**Background**

Contract sprayers and mid-sized farms need to treat wet, steep or small fields that a tractor cannot enter. They want a six-rotor crop-spraying drone that travels in a farm vehicle. We are a specialist drone maker and sell through dealers, who also carry out repairs. Volume is 3,000 a year.

**Goals**

- Carry and spray 16 L (16 kg), emptying the tank within 8 minutes.
- Fly for 9 minutes at full load with a fifth of the battery left.
- At full load, keep a fifth more total thrust than weight. Any one rotor must reach twice its hover thrust for a few seconds.
- Pack down to 1,250 x 1,250 x 700 mm, by one person without tools. Packed parts stay put at 1.5 g.
- Weigh no more than 20 kg dry and without battery, for a two-person lift.
- Follow planned rows by satellite position and heading, and show the pilot the view ahead, also at dusk.
- Let a dealer change a blade, a motor or an arm with ordinary hand tools.

**Constraints**

- Battery: the operator's 12-cell pack, 44.4 V, 22 Ah, 6 kg, 210 x 140 x 100 mm. Its anti-spark plug is rated at 150 A and has signal pins.
- Landing: 2 g at full load on rough ground. Everything except the landing gear stays 60 mm above the ground.
- Environment: sun, dust, crop chemicals and daily washing.
- Our moulds can have slides but no unscrewing cores. Assembly is by hand.

**Design reasoning**

**Lift, and what the plug allows**

I start with weight. The liquid is 16 kg, the pack 6 kg, and I budget 15.2 kg for the dry machine. That makes 37.2 kg, so I size the rotors for 38 kg: 38 x 9.81 / 6 = 62 N each.

Power decides the propeller. With 30 inch propellers, each rotor hovers at 2,500 rpm and 2.4 N m. Six take about 4.2 kW, or 95 A at 44.4 V. The pack then lasts 22 x 0.8 x 60 / 95 = 11 minutes. Propellers of 22 inch would make a much smaller machine, but for equal thrust power rises as diameter falls: 95 x 30 / 22 = 130 A, or 8.1 minutes. They would also leave little under the plug's 150 A. So it is 30 inch, and neighbouring rotors must stand more than 762 mm apart. In a hexagon that spacing equals the radius. I choose 824 mm, which leaves 62 mm between discs.

Each rotor reaches 150 N at 3,900 rpm and 6 N m. A direct-drive outrunner of 100 rpm/V, rated at 3 N m and 6 N m peak, covers both. The 3,900 rpm needs 39 V, plus the drop in the windings. A gearbox would allow a smaller motor, but adds parts that wear. The motor's torque constant is 0.095 N m/A, so the peak is 63 A against an 80 A controller. Two sealed 12 x 24 x 6 bearings stand 22 mm apart between centres, and a lip in the cast tower takes the thrust.

Six rotors at 65 A would draw 390 A, far over the plug. The flight controller therefore holds the total to 150 A and lets one rotor peak for seconds.

**Packing 2.4 m into 1.25 m**

Open, the machine spans 1,648 + 762 = 2,410 mm, so the arms must fold. Folding them down looks simplest, but the nozzles hang 270 mm below the arms' plane. From a hinge 439 mm inboard of the rotor, a nozzle tip swings on a radius of √(439² + 270²) = 515 mm, and the arms stand only 510 mm above the ground. I fold them sideways instead, by 112 degrees, so that each tube snaps into a clip on the next arm's hinge. Folded rotor centres lie 504 mm out. With 91 mm pods that gives about 1,100 mm across. The cost is order: a folded pod lies across the next hinge, so the arms open in sequence.

The hinge sees 150 N x 0.439 m = 66 N m at full thrust. If the pivot alone carried this, its two ears, 53 mm apart between centres, would each take 1,245 N. On 5 mm of plastic round an M5 bolt that is 50 MPa, which would work loose. So two half shells close round the 40 mm carbon tube, and a threaded sleeve draws them tight on a 10 degree cone. That takes much of the bending off the pivot. The sleeve slides 65 mm, with its 50 x 5 thread in the last four turns, and an O-ring keeps it where it is left.

Inboard, an eight-sided 6063 extrusion of 34 x 38 mm carries the load to the body and cannot twist in its socket. At the socket's mouth the moment is 150 x 0.642 = 96 N m. The 1.3 mm wall alone gives a section modulus of about 1,400 mm³, so the stress is about 69 MPa. Four thicker lands give the M3 threads their depth. The tube outboard is 40 x 1.5 mm; 66 N m on its 1,680 mm³ is 39 MPa.

Blades fold too. Each turns on a brass bush clamped between hub and strap, and a 60 N wave spring brakes it when stowed.

**One body for six arms**

I could build the centre from two carbon plates with clamp blocks. That means six sets of clamps to align by hand, and a separate housing for the electronics. At 3,000 a year a ribbed moulding in PA6-GF30 is better. It is 342 mm across the arm faces, 69 mm deep, with 3 mm outer walls. Moulding its arm sockets directly would need six long radial cores, so the sockets are moulded first and laid in the body's mould.

The same volume sets the rest. Inner hinge halves, leg fittings, lids and blades are moulded, with draft. Outer hinge halves and pod parts are cast in A380, and the pods are bored where bearings sit. Hubs and straps are forged 6061 and then milled. Flat plates are laser-cut. With no unscrewing cores, the threads in the lock sleeve and both tank caps are chased on a lathe. The hinge shells are half threads, so they leave the mould without unscrewing.

**Hanging 22 kg below**

The tank hangs between the legs, with the battery on its deck under the body. A battery on top would hide the satellite aerials, which look up through the plastic canopy 229 mm apart to give heading. Each splayed leg is an 18 x 1.5 mm 7075-T6 tube.

The tank is rotomoulded HDPE, because that process moulds in 31 threaded inserts and takes deep recesses round the legs. The inserts stray, so the pump bracket has 6 mm holes for M4 screws under heavy washers. Both threaded necks are moulded separately and welded on. Steel sleeves take the tank bolts' preload.

A 5 L/min diaphragm pump under the tank feeds four 110-015 nozzles, one under each front and side rotor. At 3 bar they pass 4 x 0.59 = 2.4 L/min. Hoses run up the front legs and along the arms in sprung clips. Motor leads run inside the arms and bow round the pivot. Their grommets are split, because the plugs must pass first. The 16 mm² main lead goes through the floor of the body to a connector high on a rear leg.

Stators, magnet rings, controllers, bearings, pump, valves, avionics and screws are bought.

**Building and repairing it**

Landing gear goes on the body first, then the distribution board, stubs and finished arms. The tank comes up as a dressed unit, followed by nozzles, avionics and canopy. Propellers go on last, once each motor's direction is checked. A dealer changes a blade by taking out two bolts and the strap, a pod at its four clamp screws, and a folding arm at its pivot bolt. Before a pod or an arm comes off, its lead is unplugged in the body and, on four arms, its spray hose at the coupling. Hex keys, a screwdriver and spanners are enough.

**Where it stands**

Adding up the pieces gives about 17 kg without wiring, over my 15.2 kg budget. I therefore check at 40 kg, where hover takes 95 x (40/38)^1.5 = 103 A.

- 16 L: not shown yet. I estimate 16.3 L to the brim, to be confirmed by filling; if it falls short, the tank must grow.
- Emptying: 6.8 minutes at 3 bar against 8, met on flow; the pump's pressure is to be tested.
- Flight time: 22 x 0.8 x 60 / 105 = 10.1 minutes with the pump and avionics, against 9, met if the calculated hover torque holds.
- Thrust: it rises as power to the two-thirds, so 150 A gives (150/103)^0.67 = 1.29 times weight, against 1.2. One rotor can give 150/65 = 2.3 times hover. At twice hover it takes 65 x (131/150)^1.5 = 53 A; with 86 A for the other five that is 139 A, within the plug's 150 A. Both margins are under a tenth and calculated at 44.4 V, and a drained pack needs more current. Neither is shown until thrust and current are measured on one; if they fall short, the propeller or the mass must change.
- Packed size: 1,100 x 980 x 599 mm against 1,250 x 1,250 x 700, by hand, met.
- Packed at 1.5 g: the clips should let go at about 35 N, or 2 g, but nothing locks the rotors, which may turn with their folded blades. Six rubber straps therefore come in the box. Each ties a folded pair to its arm tube, and has to come off before the blades can open; clips and straps are to be tested.
- Dry mass: about 17 kg, plus 1 kg for wiring and hoses, against 20, met.
- Row following and forward view: equipment fitted, with two lamps by the camera; accuracy and the picture at dusk to be tested.
- Hand-tool repair: met for a motor or an arm. Blades also come off with hand tools, but new ones go on as a matched pair and the rotor is then balanced; whether a dealer can do without a balancer is to be tested.
- Battery: its 210 x 140 x 100 mm has 218 x 196 mm on the plate and 174 mm up to the body, and it fits the plug, met.
- Ground clearance: the outlet elbow is lowest, at 79 mm against 60, met at rest. At 2 g the foam can lose 11 mm and the legs about 3, which leaves 65 less the full tank's sag, still to be measured.
- 2 g landing: each leg takes 196 N. Across its slope that is 67 N on 419 mm, or 28 N m and 95 MPa in the tube. If one skid lands first, two legs take it all and the stress doubles to 190 MPa, still under the 276 at which 6061 yields. On a single leg it would reach 380 MPa. All 785 N would then come in through the foam at one skid end, about 111 mm outside the tee: 87 N m, or 293 MPa in the same size of tube. So legs and skids are 7075-T6, which yields at about 500 but costs more and corrodes sooner. At the skid's tip, though, 785 N x 0.202 m gives 535 MPa. The overhang also loads that leg further: 104 N m square to its own 112 makes about 150, or over 500 MPa. A landing on a single leg or a skid's tip is therefore missed, and legs and skids need thicker walls before release. Such landings, the screw hole in the tube and the plastic sockets are then to be tested.
- Sun, chemicals and washing: to be tested. The controllers are potted behind gaskets, but the motors draw outside air through their windings and so take in dust. If tests show that this wears them, they need a filter or closed housings.

Two more trade-offs are mine. The outer hinge's knuckle may see about 40 MPa at full thrust if half the moment reaches it, which needs a fatigue test. A break there would drop the machine, so this hinge half is cast in A380, which bears about 140 MPa in fatigue but weighs 47 g, where plastic would weigh 24 g. Being stiffer, it may draw more of the moment to the pivot, so the plastic ears of the inner half belong in the same test. Wet aluminium also corrodes against the carbon tube. Primer and epoxy part the two, and whether they last through chemicals and washing is to be tested. The hinge's drafts are still those of a plastic part, 0.6 to 1 degree where the other castings have about 2, so the die caster has to confirm them before the tool is made. And the six drives have no fuses, because a blown fuse would stop a rotor in flight; each controller limits its own current instead. That can't stop a short in the lead itself, which could start a fire, so protection against such a short is missed. Each lead needs a fuse at the distribution board that carries the 65 A peak and blows only on a short. Its rating, its breaking capacity at the full pack's 50.4 V and its room on the board are to be worked out.

The model that follows has neither these fuses nor the thicker walls of legs and skids, and both hold up its release. It doesn't show the six loose blade straps either.

design.py (build123d, millimetres) builds the pieces and their assembly, and ends with product, the parts list, where each made piece names the folder of its shop programs. Its other words: bodies: what moves as one, the first standing still; joins: how the copies of a body hold; joints: a tree, each at 0 in the pose drawn; stops: copies that meet at the end of a range; followers: pushed along until they touch; order: each copy with the way it comes from, and how far; show: about six seconds of the product at work; slings: cloth or cord fast to two bodies; limbs: a latch, tab or flap that bends as part of its piece; carries: the load of its use; yearly: how many are made in a year; spec: the ratings, loads, sizes and flows of such a product; drives: what moves each axis; tools: tool points with their payload; balances: it walks, flies, swims or balances; harnesses: wires and cables with their ends, holds and runs, cut to length. Part 1 of 4:

FILE: design.py
"""Six-rotor folding crop sprayer, 16 L, with its arms folded and its blades stowed."""
import math
from bisect import bisect
from functools import cache

from build123d import *


# Layout. The nose points to -y and arm 1 to +x. Body and arm pieces have z = 0 on the arms' plane.
ARMS = (0, 60, 120, 180, 240, 300)
NOZZLE_ARMS = (1, 4, 5, 6)
ARM_Z = 510
ROTOR_R = 824
PIVOT_R, PIVOT_Y = 385, 25
FOLD = 112
DRAFT, RIB_DRAFT, DIE_DRAFT, FORGE_DRAFT, SHUT_OFF = 1, 0.6, 2, 3, 4
BLEND = 0.8  # the radius in the corners of moulded pockets
CLEAR = {3: 3.4, 4: 4.5, 5: 5.5}  # ISO 273 medium
PITCH = {3: 0.5, 4: 0.7, 5: 0.8}  # ISO 261 coarse
THREAD_FLANK, THREAD_BACKLASH, THREAD_RUN_OUT = 15, 0.6, 1.5  # trapezoid threads, each given as diameter, pitch, depth and radial play
RUN_OUT_FLANK = 40  # the run-out's side leans, so that the last turn ends blunt
KNUCKLE_DEPTH, KNUCKLE_PLAY = 0.9, 0.12  # the root cap's round thread, which only squeezes a seal
PILOT = 2.3  # for 2.9 thread-forming screws

# Centre body
BODY_R, BODY_FACE, BODY_WAIST = 171, 38, (137, 64)
BODY_TOP, BODY_KNEE, BODY_BOTTOM, BODY_CHAMFER = 27, -28, -42, 13
BODY_WALL, DECK, RIB_TIP, BOSS_D, LEG_BOSS_D = 3, 2.5, 1.2, 10, 12.2
SOCKET_RIB_Y, SOCKET_WALL, SOCKET_ROOF, SOCKET_LAND, ROOT_SEAT = 20.3, 2.5, 1.5, 4, 23
SOCKET_LAND_FLANK = 25  # the lands run out into the wall without a notch
CROSS_RIBS = (79.5, 88, 100, 118, 135, 150)
RING_RIBS = (94, 122)
CHIN_SLOTS, CHIN_SLOT_W = (-15, -7.5, 0, 7.5, 15), 5
FLUTES, FLUTE_W = range(-36, 37, 9), 6
WELL_R = 62
PAD_OUTLINE = [(-14, 80), (14, 80), (44, 134), (36, 148), (-36, 148), (-44, 134)]
SPIGOT_THREAD, SPIGOT_END = (50, 3), 182
PLATE_SCREWS = (69, 30)
BOARD_Z, BOARD_SCREW_R, BOARD_SCREW_ANGLES = -31, 46, (30, 150, 210, 330)
MAIN_HOLE_D, AUX_HOLE_D, AUX_HOLE_Y = 30, 12, 60
CAMERA_Z, CAMERA_SCREW_X, CAMERA_CABLE_D = 8, 18, 10
TAIL_TOP_W, TAIL_LOW_W, TAIL_H = 28, 18, 22
INSERT_L, INSERT_HOLE, INSERT_GRIP = {3: 6, 4: 8}, {3: 4, 4: 5.6}, 0.1  # heat-set; the knurls melt 0.3 further in

# Canopy: wings, shoulders and spine lie on each other like plates. Rows: y, the crown's z, then x and z of the plate's edge.
CANOPY_WALL = 2.2
CANOPY_FOOT, CANOPY_LEAN, CANOPY_STEP_LEAN = 28, 10, 22
CANOPY_WINGS = [(-176, 31, 181, 22), (-88, 44, 181, 37), (0, 49, 181, 40), (88, 48, 181, 37), (176, 37, 181, 22)]
CANOPY_SPINE = [(-176, 35, 50, 33), (-88, 77, 58, 71), (0, 89, 63, 82), (88, 79, 61, 73), (176, 45, 50, 43)]
CANOPY_FRONT = [(-176, 31, 135, 25), (-88, 71, 135, 41), (30, 87, 135, 43)]
CANOPY_REAR = [(-50, 73, 135, 44), (44, 74, 135, 46), (110, 62, 135, 36), (176, 41, 135, 25)]
CANOPY_FRONT_PLAN, CANOPY_REAR_PLAN = [(-190, 115), (-23, 126), (44, 41)], [(-32, 131), (42, 126), (58, 109), (190, 58)]  # y and x on the foot's level
CANOPY_SCREW_R, CANOPY_SEAT = 160, 32
CANOPY_WELL_D = 6.8
CANOPY_GATE, LENS_GATE = (12, 1.4), (2, 1.4)  # lands at the tail on which the gates are cut off
CANOPY_SLOT = (4.4, 3.6)  # radial, for the unlike shrinkage of canopy and body
SEAL_WIDTH, SEAL_INSET, SEAL_T = 4, 0.4, 1.5

# Arm root and stub
STUB_W, STUB_H, STUB_CHAMFER, STUB_START, STUB_END = 34, 38, 10, 80, 372
STUB_WALL, STUB_LAND, STUB_PLAY = 1.3, 4.5, 0.15  # the section holds +-0.25 across its flats
STUB_ROOM_R = 1  # corners of the sockets that take the stub
ROOT_SCREWS, HINGE_SCREWS = (100, 135), (327, 356)
CAP_D, CAP_L, CAP_END, CAP_RIBS = 55, 15, 2, 40
ROOT_SEAL_D, ROOT_SEAL_T, ROOT_SEAL_ROOM = 49, 3, 2.4

# Fold hinge; x = 0 at the pivot
TUBE_D, TUBE_WALL, TUBE_START = 40, 1.5, 6
HINGE_MOUTH, HINGE_WALL, HINGE_SEAT, HINGE_FACE, HINGE_BEAD = -67, 3.5, 12, -9, (3.5, 0.7)
HINGE_BORE, HINGE_BORE_Y, ARM_CABLE_D = 20, 1, 9.5  # an XT60 passes with the split grommet out
EAR_IN, EAR_OUT = 24, 29
HINGE_FACE_LEAN = 0.5  # the web's draft toward the pivot
EAR_ROOT_R, TONGUE_ROOT_R = 0.6, 1.5  # where ears, socket and tongue meet the web, behind and before it
EAR_OUTLINE = [(-21, 33), (-21, -12), (-14, -35), (2, -35), (7, -26), (7, 28), (2, 33)]
EAR_POCKETS = [[(-18, 30), (-18, 23), (-8, 25.5), (-8, 30)], [(-18, 20.5), (-18, 11), (-7, 20), (-8, 23)], [(-17, 9), (-9, 5), (-3, 17.5), (-5.5, 18.5)],
               [(-7, 4), (4, 4), (4, 17), (-0.8, 17)], [(-17, 2), (-17, -9), (4, -9), (4, 2)], [(-16, -11), (-12, -22), (4, -22), (4, -11)]]
PIVOT_HOLE, KNUCKLE_D, HINGE_PLAY = 5.2, 12, 0.2
KNUCKLE_WEB, KNUCKLE_GUSSETS, GUSSET_T, TUBE_LIP_BORE = 4, (14.5, 22.2), 3.2, 33
BOND_LINE, RIVET_D, RIVET_HEAD_D, RIVET_X, RIVET_ANGLE = 0.15, 3, 5.5, 41, 55
LOCK_D, LOCK_PITCH, LOCK_DEPTH, LOCK_PLAY, LOCK_TEETH, LOCK_TURNS = 50, 5, 2.5, 0.3, 4, 13
THREAD_START, THREAD_END, TONGUE_END, TONGUE_TIP_D = 9, 32, 55, 42.5
LOCK_CONE, LOCK_CONE_L, LOCK_RESERVE = 10, 7, 2  # the sleeve tightens on this cone with travel in hand
SLEEVE_D, SLEEVE_RIB_D, SLEEVE_L, SLEEVE_GRIP, SLEEVE_RIBS = 56, 57.5, 63, 44, 30
SLEEVE_RING_BORE, SLEEVE_CORD, SLEEVE_RING_Z, SLEEVE_GROOVE = 39.5, 2, 53, 2.65  # its drag parks the sleeve and keeps it from walking off its thread
CLIP_BOLT, CLIP_T, CLIP_PRONG, CLIP_MOUTH, CLIP_SHOULDER = (-4.5, -29.7), 16, 2.6, 38.5, 115
CLIP_RIBS_X, CLIP_RIBS_Z, CLIP_RIB, CLIP_WEB = (13, 22, 31, 40), (-9, 0, 9), 1.8, 2.4

# Hose clips
HOSE_D, HOSE_BORE, BAND_W, BAND_T = 8, 5, 6, 1.5
STUB_CLIP_R, TUBE_CLIP_R = 271, 596
ARM_BAND_GRIP, LEG_BAND_GRIP = 0.4, 0.26  # by which a band is stretched

# Motor pod; the origin is on the rotor's axis and the tube comes from -x
BASE_D, BASE_TOP, BASE_BOTTOM, BASE_WALL = 91, 5, -18, 2.5
TUBE_STOP, CLAMP_END, CLAMP_WALL, CLAMP_GAP = 50, 92, 3, 0.8
CLAMP_SCREWS, CLAMP_SCREW_Y, LUG_D, LUG_DEPTH, CAP_LUG_H = (-74, -84), 25, 9, 11, 6
CLAMP_WINDOWS, CLAMP_SIGHT_D = (-60, -80), 3
PEG_X, PEG_D, PEG_H = -70, 5, 2
CABLE_WAY_R, POD_WALL_X, POD_WALL, POD_HOLE_D, DRAIN_W = 16, -44, 3, 18, 14
PHASE_X, PHASE_Z, PHASE_HOLE_D, PHASE_BUNDLE_D = 33, -10.5, 13, 9.4
LID_GASKET, LID_GASKET_T, LID_GASKET_ROOM = (89.6, 73), 1, 0.8
LID_T, LID_SCREW_R, MOUNT_SCREW_R, LID_BOSS_H = 2.5, 40.5, 14.5, 6
BEARING_BORE, BEARING_D, BEARING_W, INNER_RING_D, BEARING_SEAL_D = 12, 24, 6, 15.8, 21.4  # 6901, sealed
LOWER_BEARING_Z, UPPER_BEARING_Z = 3, 25
SPACER_D, SPACER_BORE, LEAD_IN, LID_TAP = 23.9, 21, 0.4, 7
SHAFT_SPACER_D, SHAFT_SPACER_BORE = 15, 12.2
TOWER_D, TOWER_TOP, TOWER_FOOT, TOWER_LIP_D = 30, 33, -0.5, 20
CIRCLIP_D, CIRCLIP_T = 25.2, 1.2  # DIN 472 for a 24 bore
STATOR_D, STATOR_Z, STATOR_H, STATOR_SLOTS, END_TURNS = 81, 12, 20, 36, 3.5
ESC_X, ESC_Y, ESC_TOP, ESC_LEAD_Z = (-22, 14), 29, -3, -7.5
POD_LAMP_W, POD_LAMP_H = 26, 7  # a flush, smoked lens
BELL_D, BELL_LOW, BELL_SEAM, BELL_TOP = 89, 6.5, 36.5, 41
BELL_SPIGOT_D, BELL_SPIGOT_Z, BELL_PAD_Z = 85, 34, 35.5
FAN_VANES, FAN_VANE_T, FAN_OUTLET_W, FAN_OUTLET_H = 12, 1.6, 13, 1.5
SHAFT_HEAD_D, SHAFT_HEAD_H, SHAFT_PRESS, SHAFT_TAP, SHAFT_WASHER_T = 16, 2, 0.02, 11, 2
SHAFT_END = LOWER_BEARING_Z + 0.6  # short of the ring's face, so that the screw draws the stack tight

# Propeller, 30 inch: 62 N at 2500 rpm, 150 N at 3900, from sections steeper and less cambered than a true 30 x 9
# Blade rows: distance from the bolt, leading edge, trailing edge, angle, thickness.
HUB_SCREWS, HUB_W, HUB_FOOT, HUB_SEAT = (11.5, 11), 18, 4.5, 12.8
BLADE_BOLT_R, ROOT_D, ROOT_T, ROOT_FLAT = 40, 24, 9, 11.7
BUSH_D, BUSH_BORE, ROOT_BORE, WASHER_D, WASHER_BORE, WASHER_T = 8, 5.2, 8.2, 16, 8.4, 0.5
SPRING_D, SPRING_BORE, SPRING_FREE, SPRING_FITTED, SPRING_SEAT = 12, 9, 4.3, 2, 11  # it brakes a blade with 0.2 N m
HUB_PILOT_D, SPRING_SEAT_D = SHAFT_HEAD_D + 0.04, SPRING_D + 0.3
STRAP_T, STRAP_RIM, FORGE_STOCK = 4, 2.5, 1
BLADE_STOW = 94
BLADE_ROWS = [(9, 9.8, -9.8, 0, 6), (24, 14, -17, 8, 5.6), (48, 20, -29, 19, 5.2), (78, 23, -35, 22, 4.8), (120, 23, -33, 20.5, 4.4),
              (200, 19, -25, 17, 3.6), (290, 14, -15, 14, 2.7), (341, 11, -9, 13, 2)]
BLADE_EDGE = 0.9

# Landing gear. Pieces on a leg have z up along it and x outward.
SKID_X, SKID_Z, SKID_HALF, LEG_Y, LEG_SPLAY = 274, 20, 294, 62, 20
LEG_D, LEG_WALL, LEG_END_GAP = 18, 1.5, 10
FOAM_D, FOAM_L, FOAM_END = 40, 199, 8
COLLAR_D, COLLAR_SLIT, COLLAR_LAND, COLLAR_LUG_X, COLLAR_LUG_D, COLLAR_LUG_W = 25, 1.5, 10, 14.5, 10, 7
NUT_FLATS, NUT_POCKET = 5.7, 2.5  # ISO 10511 M3
SOCKET_L, SOCKET_LUGS = 58, (-32, -50)
FLANGE_OUTLINE, FLANGE_SCREWS, FLANGE_T = [(17, 0), (16, 12), (12, 26), (-12, 26), (-32, 18), (-33, 0)], [(1, 19.5), (-25, 12)], 5.5
FLANGE_GUSSETS, FLANGE_GUSSET_T, FLANGE_GUSSET_H = (-5, 7), 3.6, 18
TEE_L, TEE_H, TEE_LUGS = 44, 42, (16, 36)
TANK_CLAMP_Z, TANK_CLAMP_L, TANK_CLAMP_LUGS, LEG_SCREW_SEAT = 250, 36, (-10, 10), 13
FOOT_W, FOOT_H, FOOT_T, FOOT_NUT = 7, 26, 4, 8.2
LEG_CLIP_LEVELS = (190, 370)
HOLDER_Z, HOLDER_L, HOLDER_X, HOLDER_LUGS = 372, 52, -25, (-19, 19)
CONNECTOR, BOOT_L, BOOT_RIBS = (16, 30, 35), 20, (4, 8, 12)  # AS150U
CONNECTOR_SCREW_Z = 21.5

# Tank, in the product's frame. Facets: the way each side faces, then its reach and z from the top down.
TANK_WALL, TANK_ROUND = 2.8, 7
TANK_TOP, TANK_DECK, TANK_BOTTOM = 324, 288, 138
TANK_FACETS = [(0, [(148, 324), (186, 196), (98, 138)]), (45, [(188, 324), (218, 192), (134, 138)]),
               (90, [(166, 324), (192, 190), (150, 158), (-50, 138)]), (-40, [(197, 324), (220, 240), (170, 138)]),
               (-60, [(196, 324), (220, 258), (178, 138)]), (-90, [(200, 324), (228, 258), (158, 138)])]
TANK_BAY_X, TANK_BAY_FRONT, TANK_BAY_REAR, TANK_LEAN = 101, -132, 112, 20
TANK_LEDGE_X, TANK_LEDGE_W, TANK_LEDGE_Z = 154, 22, 228
TANK_NOTCH_Y, FLANK_RECESS = 30, (-20, 20, 0, 76)
TANK_BOLT_X, TANK_TAB_Z = 164, 200
TANK_SLEEVE_D, TANK_SLEEVE_BORE = 8, 5.6  # they take the bolts' preload off the plastic
DECK_BARS, DECK_BAR_X, DECK_BAR_H = [(-140, -92), (-42, -30), (18, 30), (78, 96)], 84, 4  # the battery's straps pass between them
DECK_PAD = (20, 90, 141)
TANK_RELIEF, STERN_CENTRE, BELLY_CHANNEL = 3.5, 85, (17, 110)
STERN_STEP = [(67, -70), (67, -18), (87, -1), (87, 70), (130, 70), (130, -70)]
CORNER_RECESS = (-21, 13, 0, 104)
NECK_AT, NECK_TILT = (0, -249, 302), 15
SPOUT_D, SPOUT_TILT, SPOUT_TAPER = 132, 36, 12
NECK_D, NECK_H, NECK_BORE, NECK_CUT, NECK_STEP, SUMP_HOLE_D = 108, 33, 86, 16, 1.5, 32
OUTLET_Y, OUTLET_D, OUTLET_H, OUTLET_BORE = -104, 44, 31, 25
NECK_THREAD, OUTLET_THREAD, THREAD_L = (NECK_D, 5, 2.5, 0.6), (OUTLET_D, 5, 2.5, 0.5), 17
PUMP_INSERTS, REAR_INSERTS, CHIN_INSERTS, BILGE_INSERTS = (40, 23), (40, 23), (40, 12), (30, 15)
SHOULDER_INSERTS, DECK_INSERT = [(125, -66), (125, 66), (45, -162)], (52, 128)
TANK_INSERT_FLATS, TANK_INSERT_L, TANK_INSERT_WAIST, TANK_INSERT_TAP = 7, 10, (6, 4, 5.5), 8  # blind, with a waist that the plastic fills
GASKET_T, GASKET_SQUEEZE, PLASTIC_WALL = 2.5, 0.8, 2.5
FILLER_D, FILLER_H, FILLER_LOBES, FILLER_BOSS_D, VENT_HEAD_D, VENT_D = 116, 21, 12, 18, 27, 2
FILLER_GASKET, OUTLET_GASKET = (109, 96), (38.5, 29)  # the filler neck bears on the inner 3.5 mm
NECK_COLLAR_H, TETHER_W, TETHER_T, TETHER_BEND, TETHER_TAIL, TETHER_EYE_D, TETHER_HOLE_D = 15.5, 14, 2, 16, 5.5, 30, 18.6
TETHER_POST, TETHER_SCREW_Z, NECK_SLIT, NECK_LUG, NECK_SCREW = 2.7, 10.5, 3, 3, (-62, 4)
GATE_RELIEF = (12, 0.6)  # diameter and depth of the flute in the collar that clears the neck's gate
OUTLET_CAP_H, OUTLET_FLOOR, OUTLET_BOSS, PIPE_THREAD, PIPE_PITCH = 18.5, 3, 8, 13.16, 1.337  # G1/4

# Battery plate
PLATE_X, PLATE_FRONT, PLATE_REAR, PLATE_TONGUE, PLATE_T = 98, -128, 105, 166, 2
PLATE_FIXINGS, PLATE_NOTCH, PLATE_EYE = [(-35, -119), (35, -119), (0, 128)], (12, 18), (144, 12)
STRIP, STRIP_SPACER_D, STRIP_SPACER_BORE, STRIP_SPACER_L = (48, 6), 8, 5, 2.3  # the plate slides in under the strip, and the thumb screw locks it
STRIP_SLOT, PLATE_FORK = 6, 9  # they take up the scatter of the tank's inserts

# Drop nozzle, in the pod's frame
MOUNT_D, MOUNT_FLANGE_D, MOUNT_FLANGE_T, MOUNT_END, MOUNT_SEAT = 20, 37, 3, -87, -62
DROP_D, DROP_WALL, DROP_END = 15, 1, -212
VALVE_TOP, VALVE_Z, VALVE_REACH, VALVE_D, VALVE_END = -197, -223, 38, 26, -252
NOZZLE_CAP_D, NOZZLE_CAP_TOP, NOZZLE_CAP_END, NOZZLE_WING = 25, -246, -266, 19
RISER_X, RISER_Y, RISER_BEND, RISER_TOP = 6, 13.5, 30, -110
COUPLING_L, COUPLING_D, COUPLING_TILT, COUPLING_GRIP = 36, 13, 38, 12

# Pump and meter, on the tank's belly: z down, y toward the nose
BRACKET_T, PUMP_FOOT_T, PORT_Z, MAIN_HOSE_D, MAIN_HOSE_BORE = 4, 2.5, 35, 12, 8
BRACKET_HOLE_D, BRACKET_WASHER = 6, (12, 4.3, 1.6)  # wide holes under heavy DIN 7349 washers take up the scatter of the tank's inserts
PUMP_FEET, PUMP_PORT, METER_Y, METER_FEET, METER_PORT = [(14, 29), (-62, 29)], 38, 88, 17, 26
ELBOW_DROP, ELBOW_REACH, PORT_X = 10, 22, 62  # the ports stand to one side, so that the suction hose is an L which pulls out of its elbow
PUMP_SOCKET, METER_SOCKET = -98, (-19, 8)  # M12 and M8 to IEC 61076-2
TEE_Y, TEE_ARM, WYE_L, WYE_GAP = -62, 20, 34, 7

# Avionics: centre x and y, then width, length and height
TRAY, TRAY_T, PAD_T = (74, 39), 2, 3
CONTROLLER, POWER_MODULE, RECEIVER = (0, 0, 48, 73, 20), (45, 0, 35, 54, 14), (-45, 0, 35, 52, 13)
BUS_HUB, RTK_BOX = (0, 116, 62, 46, 16), (0, -113, 72, 50, 19)
# Their JST GH sockets: the end that each is in (+y or -y), x, height and pins
CONTROLLER_PORTS = {"throttle": (-1, 0, 5, 8), "radio": (-1, -14, 14, 4), "position": (-1, 14, 14, 4), "power": (1, 14, 14, 6), "bus": (1, 0, 5, 3), "lamp": (1, -14, 14, 5)}
POWER_PORTS = {"controller": (1, -10, 7, 6), "hub": (1, 0, 7, 2)}
RECEIVER_PORTS = {"controller": (-1, 7, 7, 4), "camera": (-1, -8, 7, 5)}
HUB_PORTS = {"power": (-1, 20, 9, 2), "bus": (-1, 4, 9, 3), "spray": (-1, -14, 9, 7)}
RTK_PORTS = {"controller": (1, 22, 12, 4)}
AERIAL_SOCKETS, AERIAL_SOCKET_L, AERIAL_W, AERIAL_H = (-12, 12), 9, 35, 8  # the aerials look through the plastic canopy
BOARD_R, BOARD_FLAT, BOARD_T = 58, 51, 2
DRIVE_SOCKET_R, SIGNAL_SOCKET_R, AUX_SOCKET, BUS_SOCKET_Y, MAIN_PAD_Y, MAIN_DRILL = 31, 47, (7, 42), -44, 8.5, 6
BUS_PINS = ("PWM5", "PWM4", "PWM3", "GND", "GND", "PWM2", "PWM1", "PWM6")
BUS_VOLTS = 44.4
MAIN_WIRE_D, SPRAY_CABLE_D, CAMERA_LEAD_D = 7.4, 5, 2.6  # bores of their grommets
CAMERA_W, CAMERA_H, CAMERA_DEPTH, CAMERA_WALL = 96, 28, 34, 2
LAMP_X, LAMP_D, LENS_D = 33, 14, 15

X, Y, Z = Vector(1, 0, 0), Vector(0, 1, 0), Vector(0, 0, 1)
ADD, CUT, KEEP = Mode.ADD, Mode.SUBTRACT, Mode.INTERSECT
SIDES = (1, -1)


def sin(degrees):
    return math.sin(math.radians(degrees))


def cos(degrees):
    return math.cos(math.radians(degrees))


def tan(degrees):
    return math.tan(math.radians(degrees))


def polar(r, angle, across=0):
    """The point r along the line at that angle, and across to the left of it."""
    return r * cos(angle) - across * sin(angle), r * sin(angle) + across * cos(angle)


def rect(x0, x1, y0, y1):
    return [(x0, y0), (x1, y0), (x1, y1), (x0, y1)]


def corners(x, y):
    return rect(-x, x, -y, y)


def both_sides(half):
    """A whole outline from its half on the +y side."""
    return list(half) + [(x, -y) for x, y in reversed(half) if y]


def ring_of(points):
    return zip(points, points[1:] + points[:1])


def anticlockwise(points):
    points = list(points)
    return points if sum(a[0] * b[1] - a[1] * b[0] for a, b in ring_of(points)) > 0 else points[::-1]


def inset(points, by):
    """The outline with every side moved inward."""
    points = anticlockwise(points)
    normals = [Vector(a[1] - b[1], b[0] - a[0]).normalized() for a, b in ring_of(points)]
    moves = [(m + n) * (by / (1 + m.dot(n))) for m, n in zip(normals[-1:] + normals, normals)]
    return [(x + move.X, y + move.Y) for (x, y), move in zip(points, moves)]


def level(z):
    return Plane.XY.offset(z)


def outline(points, plane=Plane.XY, radius=0):
    with BuildSketch(plane) as sketch:
        Polygon(*anticlockwise(points), align=None)
        if radius:
            fillet(sketch.vertices(), radius)
    return sketch.sketch


def flat_loft(sections):
    """Lofts through polygons with parallel sides; its faces are true planes."""
    add(Solid(Shell([Face(face.outer_wire()) for face in loft(sections, ruled=True, mode=Mode.PRIVATE).faces()])))


def drafted(points, plane, start, end, draft=0, radius=0):
    """An outline extruded from start to end along the plane's normal, narrowing by the draft."""
    lean = abs(end - start) * tan(draft)
    with BuildPart() as part:
        first = outline(points, plane.offset(start), radius)
        if draft and radius:
            loft([first, outline(inset(points, lean), plane.offset(end), radius - lean)], ruled=True)
        elif draft:
            flat_loft([first, outline(inset(points, lean), plane.offset(end))])
        else:
            extrude(first, end - start)
    return part.part


def pad(points, start, end, draft=0, radius=0, plane=Plane.XY, mode=ADD):
    """Adds or cuts a drafted extrusion. With two ends it is drafted both ways from start, the parting."""
    add([drafted(points, plane, start, e, draft, radius) for e in (end if isinstance(end, tuple) else (end,))], mode=mode)


def peg(at, way, d, length, draft=0):
    plane = Plane(at, z_dir=way)
    return Solid.make_cone(d / 2, d / 2 - length * tan(draft), length, plane) if draft else Solid.make_cylinder(d / 2, length, plane)


def bosses(places, way, d, length, draft=0):
    add([peg(at, way, d, length, draft) for at in places])


def holes(places, way, d, depth, draft=0):
    add([peg(at, way, d, depth, draft) for at in places], mode=CUT)


def turned(profile, at=(0, 0, 0), way=Z, mode=ADD, seam=None):
    """Revolves a profile of (radius, height) about the axis through at."""
    radial = seam or Plane(at, z_dir=way).x_dir
    revolve(outline(profile, Plane(at, radial, radial.cross(Vector(way)))), Axis(at, way), mode=mode)


def creases(part):
    """Each edge, and the angle by which the surface turns there: positive on a ridge, negative in a corner."""
    normals = {}
    for face in part.faces():
        for edge in face.edges():
            if edge.length > 0.01:
                normals.setdefault(edge, []).append(face.normal_at(edge @ 0.5))
    return [(edge, pair[0].get_signed_angle(pair[-1], edge % 0.5)) for edge, pair in normals.items()]


def blended(pockets, mouth, radius=BLEND):
    """The pockets with their corners rounded, but for the rims in the plane of their mouths."""
    return [pocket.fillet(radius, [edge for edge, turn in creases(pocket) if abs(turn) > 20 and not mouth.contains(edge.center(), 0.01)]) for pocket in pockets]


def round_thread(size, start, end, play=0):
    """A right-hand knuckle thread as a solid: its round section circles about the axis."""
    d, pitch = size
    steps = round(12 * (end - start) / pitch)
    levels = [start + (end - start) * k / steps for k in range(steps + 1)]
    return Solid.make_loft([Wire.make_circle((d - KNUCKLE_DEPTH) / 2 + play, Plane((*polar(KNUCKLE_DEPTH / 2, 360 * z / pitch), z), X + 2 * Y)) for z in levels])


def groove_width(size, r, female):
    d, pitch, depth, play = size
    return (pitch + THREAD_BACKLASH) / 2 + (2 * r - d + depth) * tan(-THREAD_FLANK if female else THREAD_FLANK)


def groove_level(size, female):
    """Where a thread's groove crosses +x. A neck and its cap share z = 0, and the cap stands with its loaded flanks 0.1 off."""
    return THREAD_BACKLASH / 2 - 0.1 if female else size[1] / 2


def helix(size, radii, widths, turns=1):
    """A right-hand trapezoid ridge about the z axis, which begins on +x."""
    section = outline(both_sides([(r, width / 2) for r, width in zip(radii, widths)]), Plane.XZ)
    return Solid.sweep(section.face(), Wire([Edge.make_helix(size[1], turns * size[1], radii[0])]), is_frenet=True)


def cut_thread(size, start, end, female=False):
    """Cuts the groove in whole turns back from its end."""
    d, pitch, depth, play = size
    radii = (d / 2 + play, d / 2 - depth) if female else (d / 2 - depth, d / 2 + 0.3)
    turn = helix(size, radii, [groove_width(size, r, female) for r in radii])
    for k in range(math.ceil((end - start) / pitch)):
        add(Pos(0, 0, end - (k + 1) * pitch) * Rot(0, 0, 360 * (end - groove_level(size, female)) / pitch) * turn, mode=CUT)


def thread_relief(size, roof):
    """Diameter and lower level of the run-out under a cap's roof."""
    d, pitch, depth, play = size
    return d + 2 * play + 0.2, roof - THREAD_RUN_OUT * pitch


def cap_thread(size, mouth, roof):
    """It is chased after moulding, in place of an unscrewing core"""
    d, end = thread_relief(size, roof)
    inside = size[0] / 2 - size[2] - 1
    turned([(inside, end - (d / 2 - inside) * tan(RUN_OUT_FLANK)), (d / 2, end), (d / 2, roof), (inside, roof)], mode=CUT)
    cut_thread(size, mouth - size[1] / 2, (end + roof) / 2, female=True)


def smooth(table, x):
    """The row of a table at x, on a curve through its rows that never overshoots them."""
    k = max(0, min(len(table) - 2, bisect([row[0] for row in table], x) - 1))
    rates = [[(v - u) / (b[0] - a[0]) for u, v in zip(a, b)] for a, b in zip(table, table[1:])]
    slopes = [rates[0], *([2 * p * q / (p + q) if p * q > 0 else 0 for p, q in zip(a, b)] for a, b in zip(rates, rates[1:])), rates[-1]]
    h = table[k + 1][0] - table[k][0]
    t = (x - table[k][0]) / h
    return [(1 + 2 * t) * (1 - t) ** 2 * a + t * (1 - t) ** 2 * h * p + t * t * (3 - 2 * t) * b + t * t * (t - 1) * h * q
            for a, b, p, q in zip(table[k], table[k + 1], slopes[k], slopes[k + 1])]


BODY_OUTLINE = both_sides([(BODY_R, BODY_FACE), BODY_WAIST, polar(BODY_R, 60, -BODY_FACE), polar(BODY_R, 60, BODY_FACE),
                           polar(BODY_R, 120, -BODY_FACE), polar(BODY_R, 120, BODY_FACE), (-BODY_WAIST[0], BODY_WAIST[1]), (-BODY_R, BODY_FACE)])
NOSE = polar(BODY_R, 60, BODY_FACE)[1]
WELL = [polar(WELL_R / cos(30), a + 30) for a in ARMS]
BOARD_SCREWS = [polar(BOARD_SCREW_R, a) for a in BOARD_SCREW_ANGLES]
LEG_TOP_X = SKID_X - (ARM_Z + BODY_BOTTOM - SKID_Z) * tan(LEG_SPLAY)
LEG_SCREWS = [(sx * (LEG_TOP_X + x), sy * LEG_Y + y) for sx in SIDES for sy in SIDES for x, y in both_sides(FLANGE_SCREWS)]


def arm_plane(angle):
    """The plane square to an arm, through the centre; its normal points out along the arm."""
    return Plane((0, 0, 0), (*polar(0, angle, 1), 0), (*polar(1, angle), 0))


def stub_section(grow=0):
    w, h = STUB_W / 2, STUB_H / 2
    return inset(both_sides([(w, h - STUB_CHAMFER), (w - STUB_CHAMFER, h), (STUB_CHAMFER - w, h), (-w, h - STUB_CHAMFER)]), -grow)


def rib(a, b, root, tip, tip_width=RIB_TIP, draft=RIB_DRAFT):
    """An upright rib from a to b, which thins from its root's level to its tip's."""
    along = Vector(*b) - Vector(*a)
    half = tip_width / 2 + abs(tip - root) * tan(draft)
    return drafted([(-half, root), (half, root), (tip_width / 2, tip), (-tip_width / 2, tip)], Plane(a, Z.cross(along), along), 0, along.length)


def rib_lines():
    lines = []
    for a in ARMS:
        lines += [(polar(WELL_R, a, y), polar(BODY_R, a, y)) for y in (-SOCKET_RIB_Y, SOCKET_RIB_Y)]
        lines += [(polar(CROSS_RIBS[0], a), polar(CROSS_RIBS[-1], a))]
        lines += [(polar(r, a, -SOCKET_RIB_Y), polar(r, a, SOCKET_RIB_Y)) for r in CROSS_RIBS]
        for r in RING_RIBS:
            half = r * tan(30) - SOCKET_RIB_Y / cos(30)
            lines.append((polar(r, a + 30, -half), polar(r, a + 30, half)))
        if a % 180 != 60:
            lines.append((polar(WELL_R + 8, a + 30), polar(BODY_R, a + 30)))
    return lines


def socket_outline():
    """The outside of an arm socket, drafted up and down from the arms' plane."""
    top = sorted((p for p in stub_section(SOCKET_WALL) if p[1] > 0), reverse=True)
    y = top[0][0] + top[0][1] * tan(DRAFT)
    return both_sides([(y, 0), *top, (-y, 0)])


def socket_form():
    """Its inner end lies flush in the wall of the well."""
    with BuildPart() as form:
        pad(socket_outline(), WELL_R, SPIGOT_END, plane=Plane.YZ)
        split(bisect_by=Plane((WELL_R, 0, BODY_BOTTOM + BODY_WALL), z_dir=(1, 0, -tan(RIB_DRAFT))))
    return form.part


def stub_room():
    """Drafted, with a lead-in, and with a straight land along each of the stub's four flats."""
    w, h = STUB_W / 2 + STUB_PLAY, STUB_H / 2 + STUB_PLAY
    wide = STUB_PLAY + 0.1 + (SPIGOT_END - STUB_START) * tan(RIB_DRAFT)
    land = both_sides([(0, SOCKET_LAND / 2), (2, SOCKET_LAND / 2 + 2 / tan(SOCKET_LAND_FLANK))])
    with BuildPart() as room:
        pad(stub_section(wide), SPIGOT_END, STUB_START, RIB_DRAFT, STUB_ROOM_R + wide, Plane.YZ)
        for s in SIDES:
            for points in ([(s * (w + u), v) for u, v in land], [(v, s * (h + u)) for u, v in land]):
                pad(points, SPIGOT_END, STUB_START, plane=Plane.YZ, mode=CUT)
        pad(stub_section(wide + 0.1), SPIGOT_END, SPIGOT_END - 3, 30, STUB_ROOM_R + wide + 0.1, Plane.YZ)
    return room.part


def make_arm_socket():
    """Six are moulded first and laid in the body's mould, in place of six radial side cores"""
    with BuildPart() as socket:
        add(socket_form())
        add(stub_room(), mode=CUT)
        pad(stub_section(-0.8), STUB_START, WELL_R, RIB_DRAFT, 2 * STUB_ROOM_R, Plane.YZ, CUT)
        holes([(r, 0, -BODY_TOP) for r in ROOT_SCREWS], Z, CLEAR[3], 2 * BODY_TOP)
    return socket.part


@cache
def spigot():
    """The threaded neck round a socket's mouth."""
    return Plane.YZ.offset(SPIGOT_END) * round_thread(SPIGOT_THREAD, BODY_R - 2 - SPIGOT_END, 0)


def make_centre_body():
    pads = [[(x, s * y) for x, y in PAD_OUTLINE] for s in SIDES]
    stub_screws = [polar(r, a) for a in ARMS for r in ROOT_SCREWS]
    canopy_screws = [polar(CANOPY_SCREW_R, a) for a in ARMS]
    roofs = [drafted(stub_section(SOCKET_WALL + SOCKET_ROOF), arm_plane(a), WELL_R, BODY_R) for a in ARMS]
    knee = -BODY_KNEE * tan(DRAFT)
    inner_wall = BODY_CHAMFER + BODY_WALL

    with BuildPart() as upper:  # the pockets that open upward
        flat_loft([outline(inset(BODY_OUTLINE, by), level(z)) for by, z in ((inner_wall - 2, BODY_BOTTOM + 4), (knee + BODY_WALL, BODY_KNEE + 1), (BODY_WALL - 0.1, BODY_TOP + 1))])
        pad(inset(BODY_OUTLINE, BODY_CHAMFER - 0.5), BODY_BOTTOM, DECK / 2, RIB_DRAFT, mode=CUT)
        add(roofs + [drafted(rect(-SOCKET_RIB_Y, SOCKET_RIB_Y, BODY_BOTTOM, 0), arm_plane(a), CROSS_RIBS[-1], BODY_R) for a in ARMS], mode=CUT)
        add([drafted(inset(WELL, -3.6), Plane.XY, BODY_BOTTOM, BODY_TOP + 2, RIB_DRAFT), *(drafted(p, Plane.XY, 0, BODY_TOP + 2, RIB_DRAFT) for p in pads)], mode=CUT)
        add([rib(a, b, BODY_BOTTOM, BODY_TOP + 2) for a, b in rib_lines()]
            + [rib((sx * CAMERA_SCREW_X, sy * (NOSE - 22)), (sx * CAMERA_SCREW_X, sy * NOSE), BODY_BOTTOM, BODY_TOP + 2) for sx in SIDES for sy in SIDES]
            + [rib((s * CAMERA_SCREW_X, 8 - NOSE), (s * CAMERA_SCREW_X, -NOSE), BODY_BOTTOM, CAMERA_Z + 4, 5) for s in SIDES], mode=CUT)
        holes([(*p, 0) for p in stub_screws + canopy_screws + corners(*PLATE_SCREWS)], Z, BOSS_D, BODY_TOP + 2, RIB_DRAFT)

    with BuildPart() as ceiling:
        pad(BODY_OUTLINE, -DECK / 2, BODY_TOP + 1)
        add([drafted(inset(p, DECK), Plane.XY, -DECK, BODY_TOP - DECK, RIB_DRAFT) for p in pads], mode=CUT)

    with BuildPart() as lower:  # the pockets that open downward
        pad(inset(BODY_OUTLINE, inner_wall - 1.2), BODY_BOTTOM - 1, BODY_TOP, RIB_DRAFT)
        add([rib(a, b, BODY_TOP + 1, BODY_BOTTOM - 2) for a, b in rib_lines()], mode=CUT)
        add([drafted([polar(r, a, y + v) for r, v in rect(BODY_R - BODY_CHAMFER, BODY_R - BODY_WALL, -CHIN_SLOT_W / 2, CHIN_SLOT_W / 2)], Plane.XY, BODY_BOTTOM - 1, BODY_TOP, RIB_DRAFT)
             for a in ARMS for y in CHIN_SLOTS])
        add([ceiling.part, drafted(inset(WELL, -3.6), Plane.XY, BODY_TOP + 1, BODY_BOTTOM - 2, RIB_DRAFT)], mode=CUT)
        for places, d in ((stub_screws, BOSS_D), (LEG_SCREWS, LEG_BOSS_D)):
            holes([(*p, 0) for p in places], -Z, d, 2 - BODY_BOTTOM, RIB_DRAFT)

    with BuildPart() as body:
        flat_loft([outline(inset(BODY_OUTLINE, by), level(z)) for by, z in ((BODY_CHAMFER, BODY_BOTTOM), (knee, BODY_KNEE), (0, 0), (BODY_TOP * tan(DRAFT), BODY_TOP))])
        add([Rot(0, 0, a) * spigot() for a in ARMS])
        add(blended([drafted(WELL, Plane.XY, BODY_BOTTOM + BODY_WALL, BODY_TOP + 1, -RIB_DRAFT)], level(BODY_TOP + 1), BODY_WALL / 2), mode=CUT)
        flute = [(NOSE + 1, BODY_KNEE + 3.5), (NOSE - BODY_CHAMFER - 0.8, BODY_BOTTOM + 1), (NOSE - BODY_CHAMFER - 0.8, BODY_BOTTOM - 1), (NOSE + 1, BODY_BOTTOM - 1)]
        add([drafted([(s * y, z) for y, z in flute], Plane.YZ, x - FLUTE_W / 2, x + FLUTE_W / 2) for x in FLUTES for s in SIDES], mode=CUT)
        pad(tail_window(), -NOSE - 1, BODY_WALL + 1 - NOSE, plane=Plane.XZ, mode=CUT)
        bosses([(*p, BODY_TOP) for p in canopy_screws], Z, 8.4, CANOPY_SEAT - BODY_TOP, DRAFT)
        bosses([(*p, BODY_BOTTOM + BODY_WALL) for p in BOARD_SCREWS], Z, 7, BOARD_Z - BODY_BOTTOM - BODY_WALL, DRAFT)
        add([peg((*p, CANOPY_SEAT), -Z, INSERT_HOLE[3], INSERT_L[3] + 2) for p in canopy_screws]
            + [peg((*p, BOARD_Z), -Z, PILOT, 9) for p in BOARD_SCREWS]
            + [peg((*p, BODY_TOP), -Z, INSERT_HOLE[3], INSERT_L[3] + 1) for p in corners(*PLATE_SCREWS)]
            + [peg((*p, s * ROOT_SEAT), Z * s, 6.4, 20, -RIB_DRAFT) for p in stub_screws for s in SIDES]
            + [peg((*p, BODY_BOTTOM), Z, INSERT_HOLE[4], INSERT_L[4] + 1) for p in LEG_SCREWS]
            + [peg((0, 0, BODY_BOTTOM), Z, MAIN_HOLE_D, BODY_WALL), peg((0, AUX_HOLE_Y, BODY_BOTTOM), Z, AUX_HOLE_D, BODY_WALL)], mode=CUT)
        add([peg((*p, 0), Z * s, 3, BODY_TOP, -RIB_DRAFT) for p in stub_screws for s in SIDES]
            + [peg((*p, BODY_BOTTOM), Z, INSERT_HOLE[4] - 0.1, 38, RIB_DRAFT) for p in LEG_SCREWS] + [peg((*p, BODY_TOP), -Z, 3.9, BODY_TOP - DECK / 2, RIB_DRAFT) for p in corners(*PLATE_SCREWS)] + nose_pins(), mode=CUT)
        add(blended(upper.solids(), level(BODY_TOP + 1)) + blended(lower.solids(), level(BODY_BOTTOM - 1)), mode=CUT)
        add([Rot(0, 0, a) * socket_form() for a in ARMS], mode=CUT)
    return body.part


def nose_pins():
    return [peg((0, -NOSE - 1, CAMERA_Z), Y, CAMERA_CABLE_D, BODY_WALL + 2), *(peg((s * CAMERA_SCREW_X, -NOSE - 1, CAMERA_Z), Y, PILOT, 9.5) for s in SIDES)]


def tail_window():
    return [(-TAIL_LOW_W / 2, BODY_TOP - TAIL_H), (TAIL_LOW_W / 2, BODY_TOP - TAIL_H), (TAIL_TOP_W / 2, BODY_TOP), (-TAIL_TOP_W / 2, BODY_TOP)]


def canopy_section(row, wall):
    y, crown, x, z = row
    sink = wall * (math.hypot(1, y / CANOPY_SPINE[-1][0] / 2) - 1)
    p = [(u, v - sink) for v, u in inset(both_sides([(crown, 0), (z, x), (0, x + z * tan(CANOPY_STEP_LEAN))]), wall)]
    with BuildSketch(Plane.XZ.offset(-y)) as sketch:
        with BuildLine():
            Polyline(*p[1:])
            ThreePointArc(p[-1], p[0], p[1])
        make_face()
    return sketch.sketch


@cache
def canopy_form(wall=0):
    """The canopy as a solid, or with a wall the room under it."""
    shoulders = []
    for rows, plan in ((CANOPY_FRONT, CANOPY_FRONT_PLAN), (CANOPY_REAR, CANOPY_REAR_PLAN)):
        with BuildPart() as shoulder:
            loft([canopy_section(row, wall) for row in rows])
            pad(inset([(x, y) for y, x in both_sides(plan)], wall / cos(CANOPY_STEP_LEAN)), CANOPY_FOOT, 90, CANOPY_STEP_LEAN, mode=KEEP)
        shoulders.append(shoulder.part)
    with BuildPart() as form:
        for rows in (CANOPY_WINGS, CANOPY_SPINE):
            loft([canopy_section(row, wall) for row in rows])
        for shoulder in shoulders:
            add(shoulder)
        pad(inset(BODY_OUTLINE, wall * (1 - tan(CANOPY_LEAN))), CANOPY_FOOT - wall, 100, CANOPY_LEAN, mode=KEEP)
    return form.part


def make_canopy():
    screws = [polar(CANOPY_SCREW_R, a) for a in ARMS]
    gate_w, gate_h = CANOPY_GATE
    with BuildPart() as room:
        add(canopy_form(CANOPY_WALL))
        fillet([edge for edge, turn in creases(room.part) if turn > 20 and edge.center().Z > CANOPY_FOOT], CANOPY_WALL / 2)
        holes([(*p, CANOPY_SEAT) for p in screws], Z, CANOPY_WELL_D + 3, 30, -DRAFT)
    with BuildPart() as canopy:
        add(canopy_form())
        add(room.part, mode=CUT)
        pad(rect(-gate_w / 2, gate_w / 2, NOSE - CANOPY_WALL / 2, NOSE), CANOPY_FOOT, CANOPY_FOOT + gate_h)
        holes([(*p, CANOPY_SEAT + CANOPY_WALL) for p in screws], Z, CANOPY_WELL_D, 30, -DRAFT)
        with BuildSketch(level(CANOPY_SEAT)):
            with PolarLocations(CANOPY_SCREW_R, len(ARMS)):
                SlotOverall(*CANOPY_SLOT)
        extrude(amount=CANOPY_WALL, mode=CUT)
    return canopy.part


def make_canopy_seal():
    with BuildPart() as seal:
        pad(inset(BODY_OUTLINE, SEAL_INSET), 0, SEAL_T)
        pad(inset(BODY_OUTLINE, SEAL_INSET + SEAL_WIDTH), 0, SEAL_T, mode=CUT)
    return seal.part


TUBE_L = ROTOR_R - TUBE_STOP - PIVOT_R - TUBE_START
LOCK_THREAD = (LOCK_D, LOCK_PITCH, LOCK_DEPTH, LOCK_PLAY)
BARREL_R = LOCK_D / 2 - LOCK_DEPTH
RIVET_WAYS = [Vector(0, *polar(1, s * RIVET_ANGLE)) for s in SIDES]
FOLDED = Pos(PIVOT_R, PIVOT_Y) * Rot(0, 0, FOLD) * Pos(0, -PIVOT_Y)
CLIP_TURN = FOLD - 60 - 90
CLIP_REACH = ((Rot(0, 0, -60) * FOLDED).position - Vector(PIVOT_R + CLIP_BOLT[0], CLIP_BOLT[1])).dot(Vector(*polar(1, CLIP_TURN)))


def stub_bore():
    """The inside of the extrusion, thickened behind the four flats that take screws."""
    points = []
    for a, b in ring_of(stub_section(-STUB_WALL)):
        points.append(a)
        along = (Vector(*b) - Vector(*a)).normalized()
        if abs(along.X * along.Y) < 0.1:
            middle, inward = (Vector(*a) + Vector(*b)) / 2, Z.cross(along) * (STUB_LAND - STUB_WALL)
            points += [(p.X, p.Y) for p in (middle - along * 4.5, middle - along * 2.5 + inward, middle + along * 2.5 + inward, middle + along * 4.5)]
    return points


def stub_taps():
    """Mouth and outward direction of each M3 hole in a stub."""
    return ([(X * x + Z * s * STUB_H / 2, Z * s) for x in ROOT_SCREWS + HINGE_SCREWS for s in SIDES]
            + [(X * x + Y * s * STUB_W / 2, Y * s) for x in HINGE_SCREWS for s in SIDES])


def make_arm_stub():
    with BuildPart() as stub:
        pad(stub_section(), STUB_START, STUB_END, plane=Plane.YZ)
        pad(stub_bore(), STUB_START, STUB_END, plane=Plane.YZ, mode=CUT)
        add([peg(at, -out, 3, STUB_LAND + 1) for at, out in stub_taps()], mode=CUT)
    return stub.part


def grip_ribs(count, d, width, start, end, draft=DRAFT):
    """Ribs round a cap or sleeve that stands on the z axis."""
    add([drafted([polar(r, 360 * k / count, v) for r, v in both_sides([(d / 2, 0.35 * width), (d / 2 - 2.5, 0.65 * width)])], Plane.XY, start, end, draft) for k in range(count)])


def make_root_cap():
    r, top = CAP_D / 2, ROOT_SEAL_ROOM + CAP_END
    mouth = top - CAP_L
    with BuildPart() as cap:
        turned([(r, mouth), (r - 0.3, top - 2), (r - 2, top), (21, top), (21, mouth)])
        grip_ribs(CAP_RIBS, CAP_D + 1.6, 2.2, mouth, top - 3)
        add(round_thread(SPIGOT_THREAD, mouth - 0.5, ROOT_SEAL_ROOM, KNUCKLE_PLAY), mode=CUT)
        holes([Z * mouth], Z, SPIGOT_THREAD[0] + 0.8, 2, 45)
    return cap.part


def make_root_seal():
    with BuildPart() as seal:
        bosses([(0, 0, 0)], Z, ROOT_SEAL_D, ROOT_SEAL_T)
        pad(stub_section(), 0, ROOT_SEAL_T, mode=CUT)
    return seal.part


def lock_cone(tip, beyond):
    """Radius and height on the cone that closes the two tongues on the tube."""
    return TONGUE_TIP_D / 2 - beyond * tan(LOCK_CONE), tip + beyond


@cache
def lock_shell(side):
    """The half, on that side of y, of the threaded barrel that the two hinge halves form round the tube."""
    cone = (BARREL_R - TONGUE_TIP_D / 2) / tan(LOCK_CONE)
    radii = (BARREL_R - 0.3, LOCK_D / 2)
    tooth = helix(LOCK_THREAD, radii, [LOCK_PITCH - groove_width(LOCK_THREAD, r, False) for r in radii], 0.5)
    with BuildPart() as barrel:
        turned([(0, TUBE_START), (EAR_IN - 0.4, TUBE_START), (EAR_IN - 0.4, THREAD_START), (BARREL_R, THREAD_START),
                lock_cone(TONGUE_END, -cone), lock_cone(TONGUE_END, 0), (0, TONGUE_END)], seam=Y)
        add([Pos(0, 0, THREAD_START + (k + 0.5 + side / 4) * LOCK_PITCH) * Rot(0, 0, -90 * side) * tooth for k in range(LOCK_TEETH)])
        turned(rect(0, TUBE_D / 2, 0, TONGUE_END), mode=CUT, seam=Y)
        split(bisect_by=Plane(X * side * HINGE_PLAY, z_dir=X * side))
    return Plane.YZ * barrel.part


def hinge_core():
    """The room for the stub, straight at its seat and drafted where the epoxy fills it, and the cable's hole."""
    stop = STUB_END - PIVOT_R
    with BuildPart() as core:
        pad(stub_section(STUB_PLAY), stop, stop - HINGE_SEAT, 0, STUB_ROOM_R, Plane.YZ)
        pad(stub_section(STUB_PLAY), stop - HINGE_SEAT, HINGE_MOUTH, -RIB_DRAFT, STUB_ROOM_R, Plane.YZ)
        bosses([(stop, HINGE_BORE_Y, 0)], X, HINGE_BORE, HINGE_FACE - stop, DRAFT)
    return core.part

def make_inner_hinge():
    stop = STUB_END - PIVOT_R
    (back, high), low = EAR_OUTLINE[0], EAR_OUTLINE[2][1]
    top = STUB_H / 2 + HINGE_WALL
    with BuildPart() as hinge:
        pad([(stop, low), (HINGE_FACE - 0.2, low), (HINGE_FACE, -TUBE_D / 2 - 1), (HINGE_FACE, -HINGE_PLAY), (HINGE_FACE - HINGE_FACE_LEAN, high), (stop, high)], -EAR_IN, EAR_IN)
        pad(rect(back, back + 2, EAR_OUTLINE[1][1], EAR_OUTLINE[0][1] - 2), -EAR_IN, EAR_IN)
        pad(stub_section(HINGE_WALL), HINGE_MOUTH, stop, radius=4, plane=Plane.YZ)
        fillet([edge for edge, turn in creases(hinge.part) if turn < -80], EAR_ROOT_R)
        pad(stub_section(HINGE_WALL + HINGE_BEAD[1]), HINGE_MOUTH, HINGE_MOUTH + HINGE_BEAD[0], radius=4, plane=Plane.YZ)
        with BuildSketch(Plane.YZ.offset(HINGE_FACE - 1)):
            Circle(EAR_IN - 0.4)
            Rectangle(14, 2 * EAR_IN)
            Circle(TUBE_D / 2, mode=CUT)
            split(bisect_by=Plane(-X * HINGE_PLAY, z_dir=-X))
        extrude(amount=TUBE_START - HINGE_FACE + 1)
        fillet(hinge.edges().sort_by_distance((HINGE_FACE, -TUBE_D / 2, 0))[0], TONGUE_ROOT_R)
        for s in SIDES:
            pad(EAR_OUTLINE, s * EAR_IN, s * EAR_OUT, DRAFT)
            add(blended([drafted(pocket, Plane.XY, s * EAR_OUT, s * (EAR_OUT - 3.2), 2 * DRAFT) for pocket in EAR_POCKETS], level(s * EAR_OUT)), mode=CUT)
            bosses([(sum(HINGE_SCREWS) / 2 - PIVOT_R, 0, s * top)], Z * s, 13, 1.2, 20)
            bosses([(sum(HINGE_SCREWS) / 2 - PIVOT_R, s * (STUB_W / 2 + HINGE_WALL), 0)], Y * s, 13, 0.8, 20)
        for root in [(x, 0, s * EAR_IN) for x in (stop, back + 2) for s in SIDES]:
            fillet(hinge.edges().sort_by_distance(root)[0], EAR_ROOT_R)
        with BuildSketch(Plane.XZ.offset(HINGE_PLAY)):  # the coves under the ears, on the pivot's side
            for s in SIDES:
                with Locations((HINGE_FACE, s * (EAR_IN - TONGUE_ROOT_R / 2))):
                    Rectangle(2 * TONGUE_ROOT_R, TONGUE_ROOT_R)
                with Locations((HINGE_FACE + TONGUE_ROOT_R, s * (EAR_IN - TONGUE_ROOT_R))):
                    Circle(TONGUE_ROOT_R, mode=CUT)
        run = Vector(-HINGE_FACE_LEAN, high + HINGE_PLAY)
        extrude(amount=run.length, dir=run.normalized())
        add(hinge_core(), mode=CUT)
        add([peg(at - X * PIVOT_R - out, out, CLEAR[3], HINGE_WALL + 2) for at, out in stub_taps() if at.X in HINGE_SCREWS], mode=CUT)
        holes([(0, PIVOT_Y, -EAR_OUT)], Z, PIVOT_HOLE, 2 * EAR_OUT)
        holes([(*CLIP_BOLT, -EAR_OUT)], Z, CLEAR[4], 2 * EAR_OUT)
        add(lock_shell(-1))
    return hinge.part


def outer_hinge_moulding():
    """A whole ring covers the tube's cut edge, and four gussets lead the knuckle's load into the shell."""
    half, back, knuckle = EAR_IN - HINGE_PLAY, TUBE_START - KNUCKLE_WEB, KNUCKLE_D / 2 - 0.1
    with BuildPart() as root:  # it blends the shell into the web
        turned([(TUBE_D / 2 + 0.2, back + 1), (LOCK_D / 2 + 0.4, back + 1), (LOCK_D / 2 + 0.4, TUBE_START + 0.9), (EAR_IN - 0.2, THREAD_START - 0.1), (TUBE_D / 2 + 0.2, THREAD_START - 0.1)], way=X, seam=-Y)
        pad(rect(0, THREAD_START, 1, PIVOT_Y + 1), 0.1 - half, half - 0.1, mode=KEEP)
    with BuildPart() as hinge:
        pad(rect(back, TUBE_START + 0.8, HINGE_PLAY, PIVOT_Y), 0, (half, -half), RIB_DRAFT)
        pad([(-1, PIVOT_Y), (-1, PIVOT_Y - knuckle), (back + 1, PIVOT_Y - knuckle - 0.1), (back + 1, PIVOT_Y)], 1 - half, half - 1)
        for s in SIDES:
            bosses([(0, PIVOT_Y, 0)], Z * s, 2 * knuckle, half, RIB_DRAFT)
            for z in KNUCKLE_GUSSETS:
                pad(rect(HINGE_PLAY + 0.3, PIVOT_Y, s * z - GUSSET_T / 2, s * z + GUSSET_T / 2), back + 1, 0.5 - knuckle, DRAFT, plane=Plane.YZ)
        pad([(back - 0.5, 0), (-knuckle, PIVOT_Y - 9), (-knuckle, 0)], -EAR_IN, EAR_IN, mode=CUT)
        pad(corners(PIVOT_Y - PIVOT_HOLE / 2 - 1.6, KNUCKLE_GUSSETS[0] - GUSSET_T / 2 - 0.3), -knuckle, back + 0.3, DRAFT, plane=Plane.YZ, mode=CUT)
        bosses([X * (back - 0.1)], X, TUBE_D - 0.6, KNUCKLE_WEB + 0.1)
        lip = TUBE_LIP_BORE / 2
        turned([(0, -knuckle), (lip + 2.5, -knuckle), (lip + 1.2, back - 0.1), (lip + 0.3, back + 0.7), (lip, back + 2), (lip, TUBE_START), (0, TUBE_START)], way=X, mode=CUT, seam=Y)
        add(root.part)
        holes([X * TUBE_START], X, TUBE_D + 1, THREAD_START - TUBE_START)
        for s in SIDES:
            holes([(0, PIVOT_Y, 0)], Z * s, PIVOT_HOLE - 0.8, half, -RIB_DRAFT)
        add(lock_shell(1))
        turned(rect(0, TUBE_D / 2 + BOND_LINE, TUBE_START + 2, TONGUE_END - LOCK_CONE_L), way=X, mode=CUT, seam=-Y)
    return hinge.part


def make_outer_hinge():
    with BuildPart() as hinge:
        add(outer_hinge_moulding())
        holes([(0, PIVOT_Y, -EAR_IN)], Z, PIVOT_HOLE, 2 * EAR_IN)
        for out in RIVET_WAYS:
            holes([X * RIVET_X], out, RIVET_D, LOCK_D)
            holes([X * RIVET_X + out * BARREL_R], -out, RIVET_HEAD_D, 2, 45)
    return hinge.part


def make_tube_rivet():
    r, head, grip = RIVET_D / 2, RIVET_HEAD_D / 2, BARREL_R - TUBE_D / 2 + TUBE_WALL + 0.15
    with BuildPart() as rivet:
        turned([(0.8, -0.1), (head - 0.1, -0.1), (r, r - head), (r, -grip), (r + 0.7, -grip), (r + 0.5, -grip - 1.2), (r - 0.3, -grip - 2.2), (0, -grip - 2.2), (0, -1), (0.8, -1)])
    return rivet.part


SLEEVE_ROOF = THREAD_END - THREAD_START + THREAD_RUN_OUT * LOCK_PITCH


def lock_sleeve_moulding():
    r, tail, tip = SLEEVE_D / 2, TUBE_D / 2 + 0.25, TONGUE_END - THREAD_START
    mouth, cone = LOCK_D / 2 + LOCK_PLAY + 0.2, lock_cone(tip, -LOCK_CONE_L - 1)
    with BuildPart() as sleeve:
        turned([(mouth, 0), (r, 0), (r - 0.5, SLEEVE_GRIP - 3), (tail + 2.4, SLEEVE_L), (tail, SLEEVE_L), (tail + 0.15, tip + LOCK_RESERVE + 1), lock_cone(tip, LOCK_RESERVE), cone,
                (cone[0] + cone[1] * tan(RIB_DRAFT), LOCK_RESERVE + 1), (mouth - 0.1, LOCK_RESERVE)])
        grip_ribs(SLEEVE_RIBS, SLEEVE_RIB_D, 3.6, 0, SLEEVE_GRIP - 4, RIB_DRAFT)
    return sleeve.part


def make_lock_sleeve():
    with BuildPart() as sleeve:
        add(lock_sleeve_moulding())
        holes([Z * (SLEEVE_RING_Z - SLEEVE_GROOVE / 2)], Z, SLEEVE_RING_BORE + 2 * SLEEVE_CORD, SLEEVE_GROOVE)
        cap_thread(LOCK_THREAD, LOCK_RESERVE, SLEEVE_ROOF)
    return sleeve.part


def clip_profile(y):
    """The clip's outline at that distance from its parting."""
    lean = abs(y) * tan(RIB_DRAFT)
    c, bore, out = CLIP_REACH, TUBE_D / 2 + lean, TUBE_D / 2 + CLIP_PRONG - lean
    lip, foot = CLIP_MOUTH / 2 + lean, EAR_IN - STUB_PLAY - lean
    nip = math.sqrt(bore ** 2 - lip ** 2)
    with BuildSketch(Plane.XZ.offset(y)) as profile:
        with BuildLine():
            for s in SIDES:
                shoulder, crown = (c + out * cos(CLIP_SHOULDER), s * out * sin(CLIP_SHOULDER)), (c + out * cos(75), s * out * sin(75))
                Polyline((-10, s * foot), (16, s * foot), (c - 29, s * (foot - 8)), shoulder)
                ThreePointArc(shoulder, (c, s * out), crown)
                Polyline(crown, (c + 15 - lean, s * (lip + 4.4 - 3 * lean)), (c + 16 - lean, s * (lip + 2.6)), (c + nip, s * lip))
            ThreePointArc((c + nip, lip), (c - bore, 0), (c + nip, -lip))
            Line((-10, foot), (-10, -foot))
        make_face()
    return profile.sketch
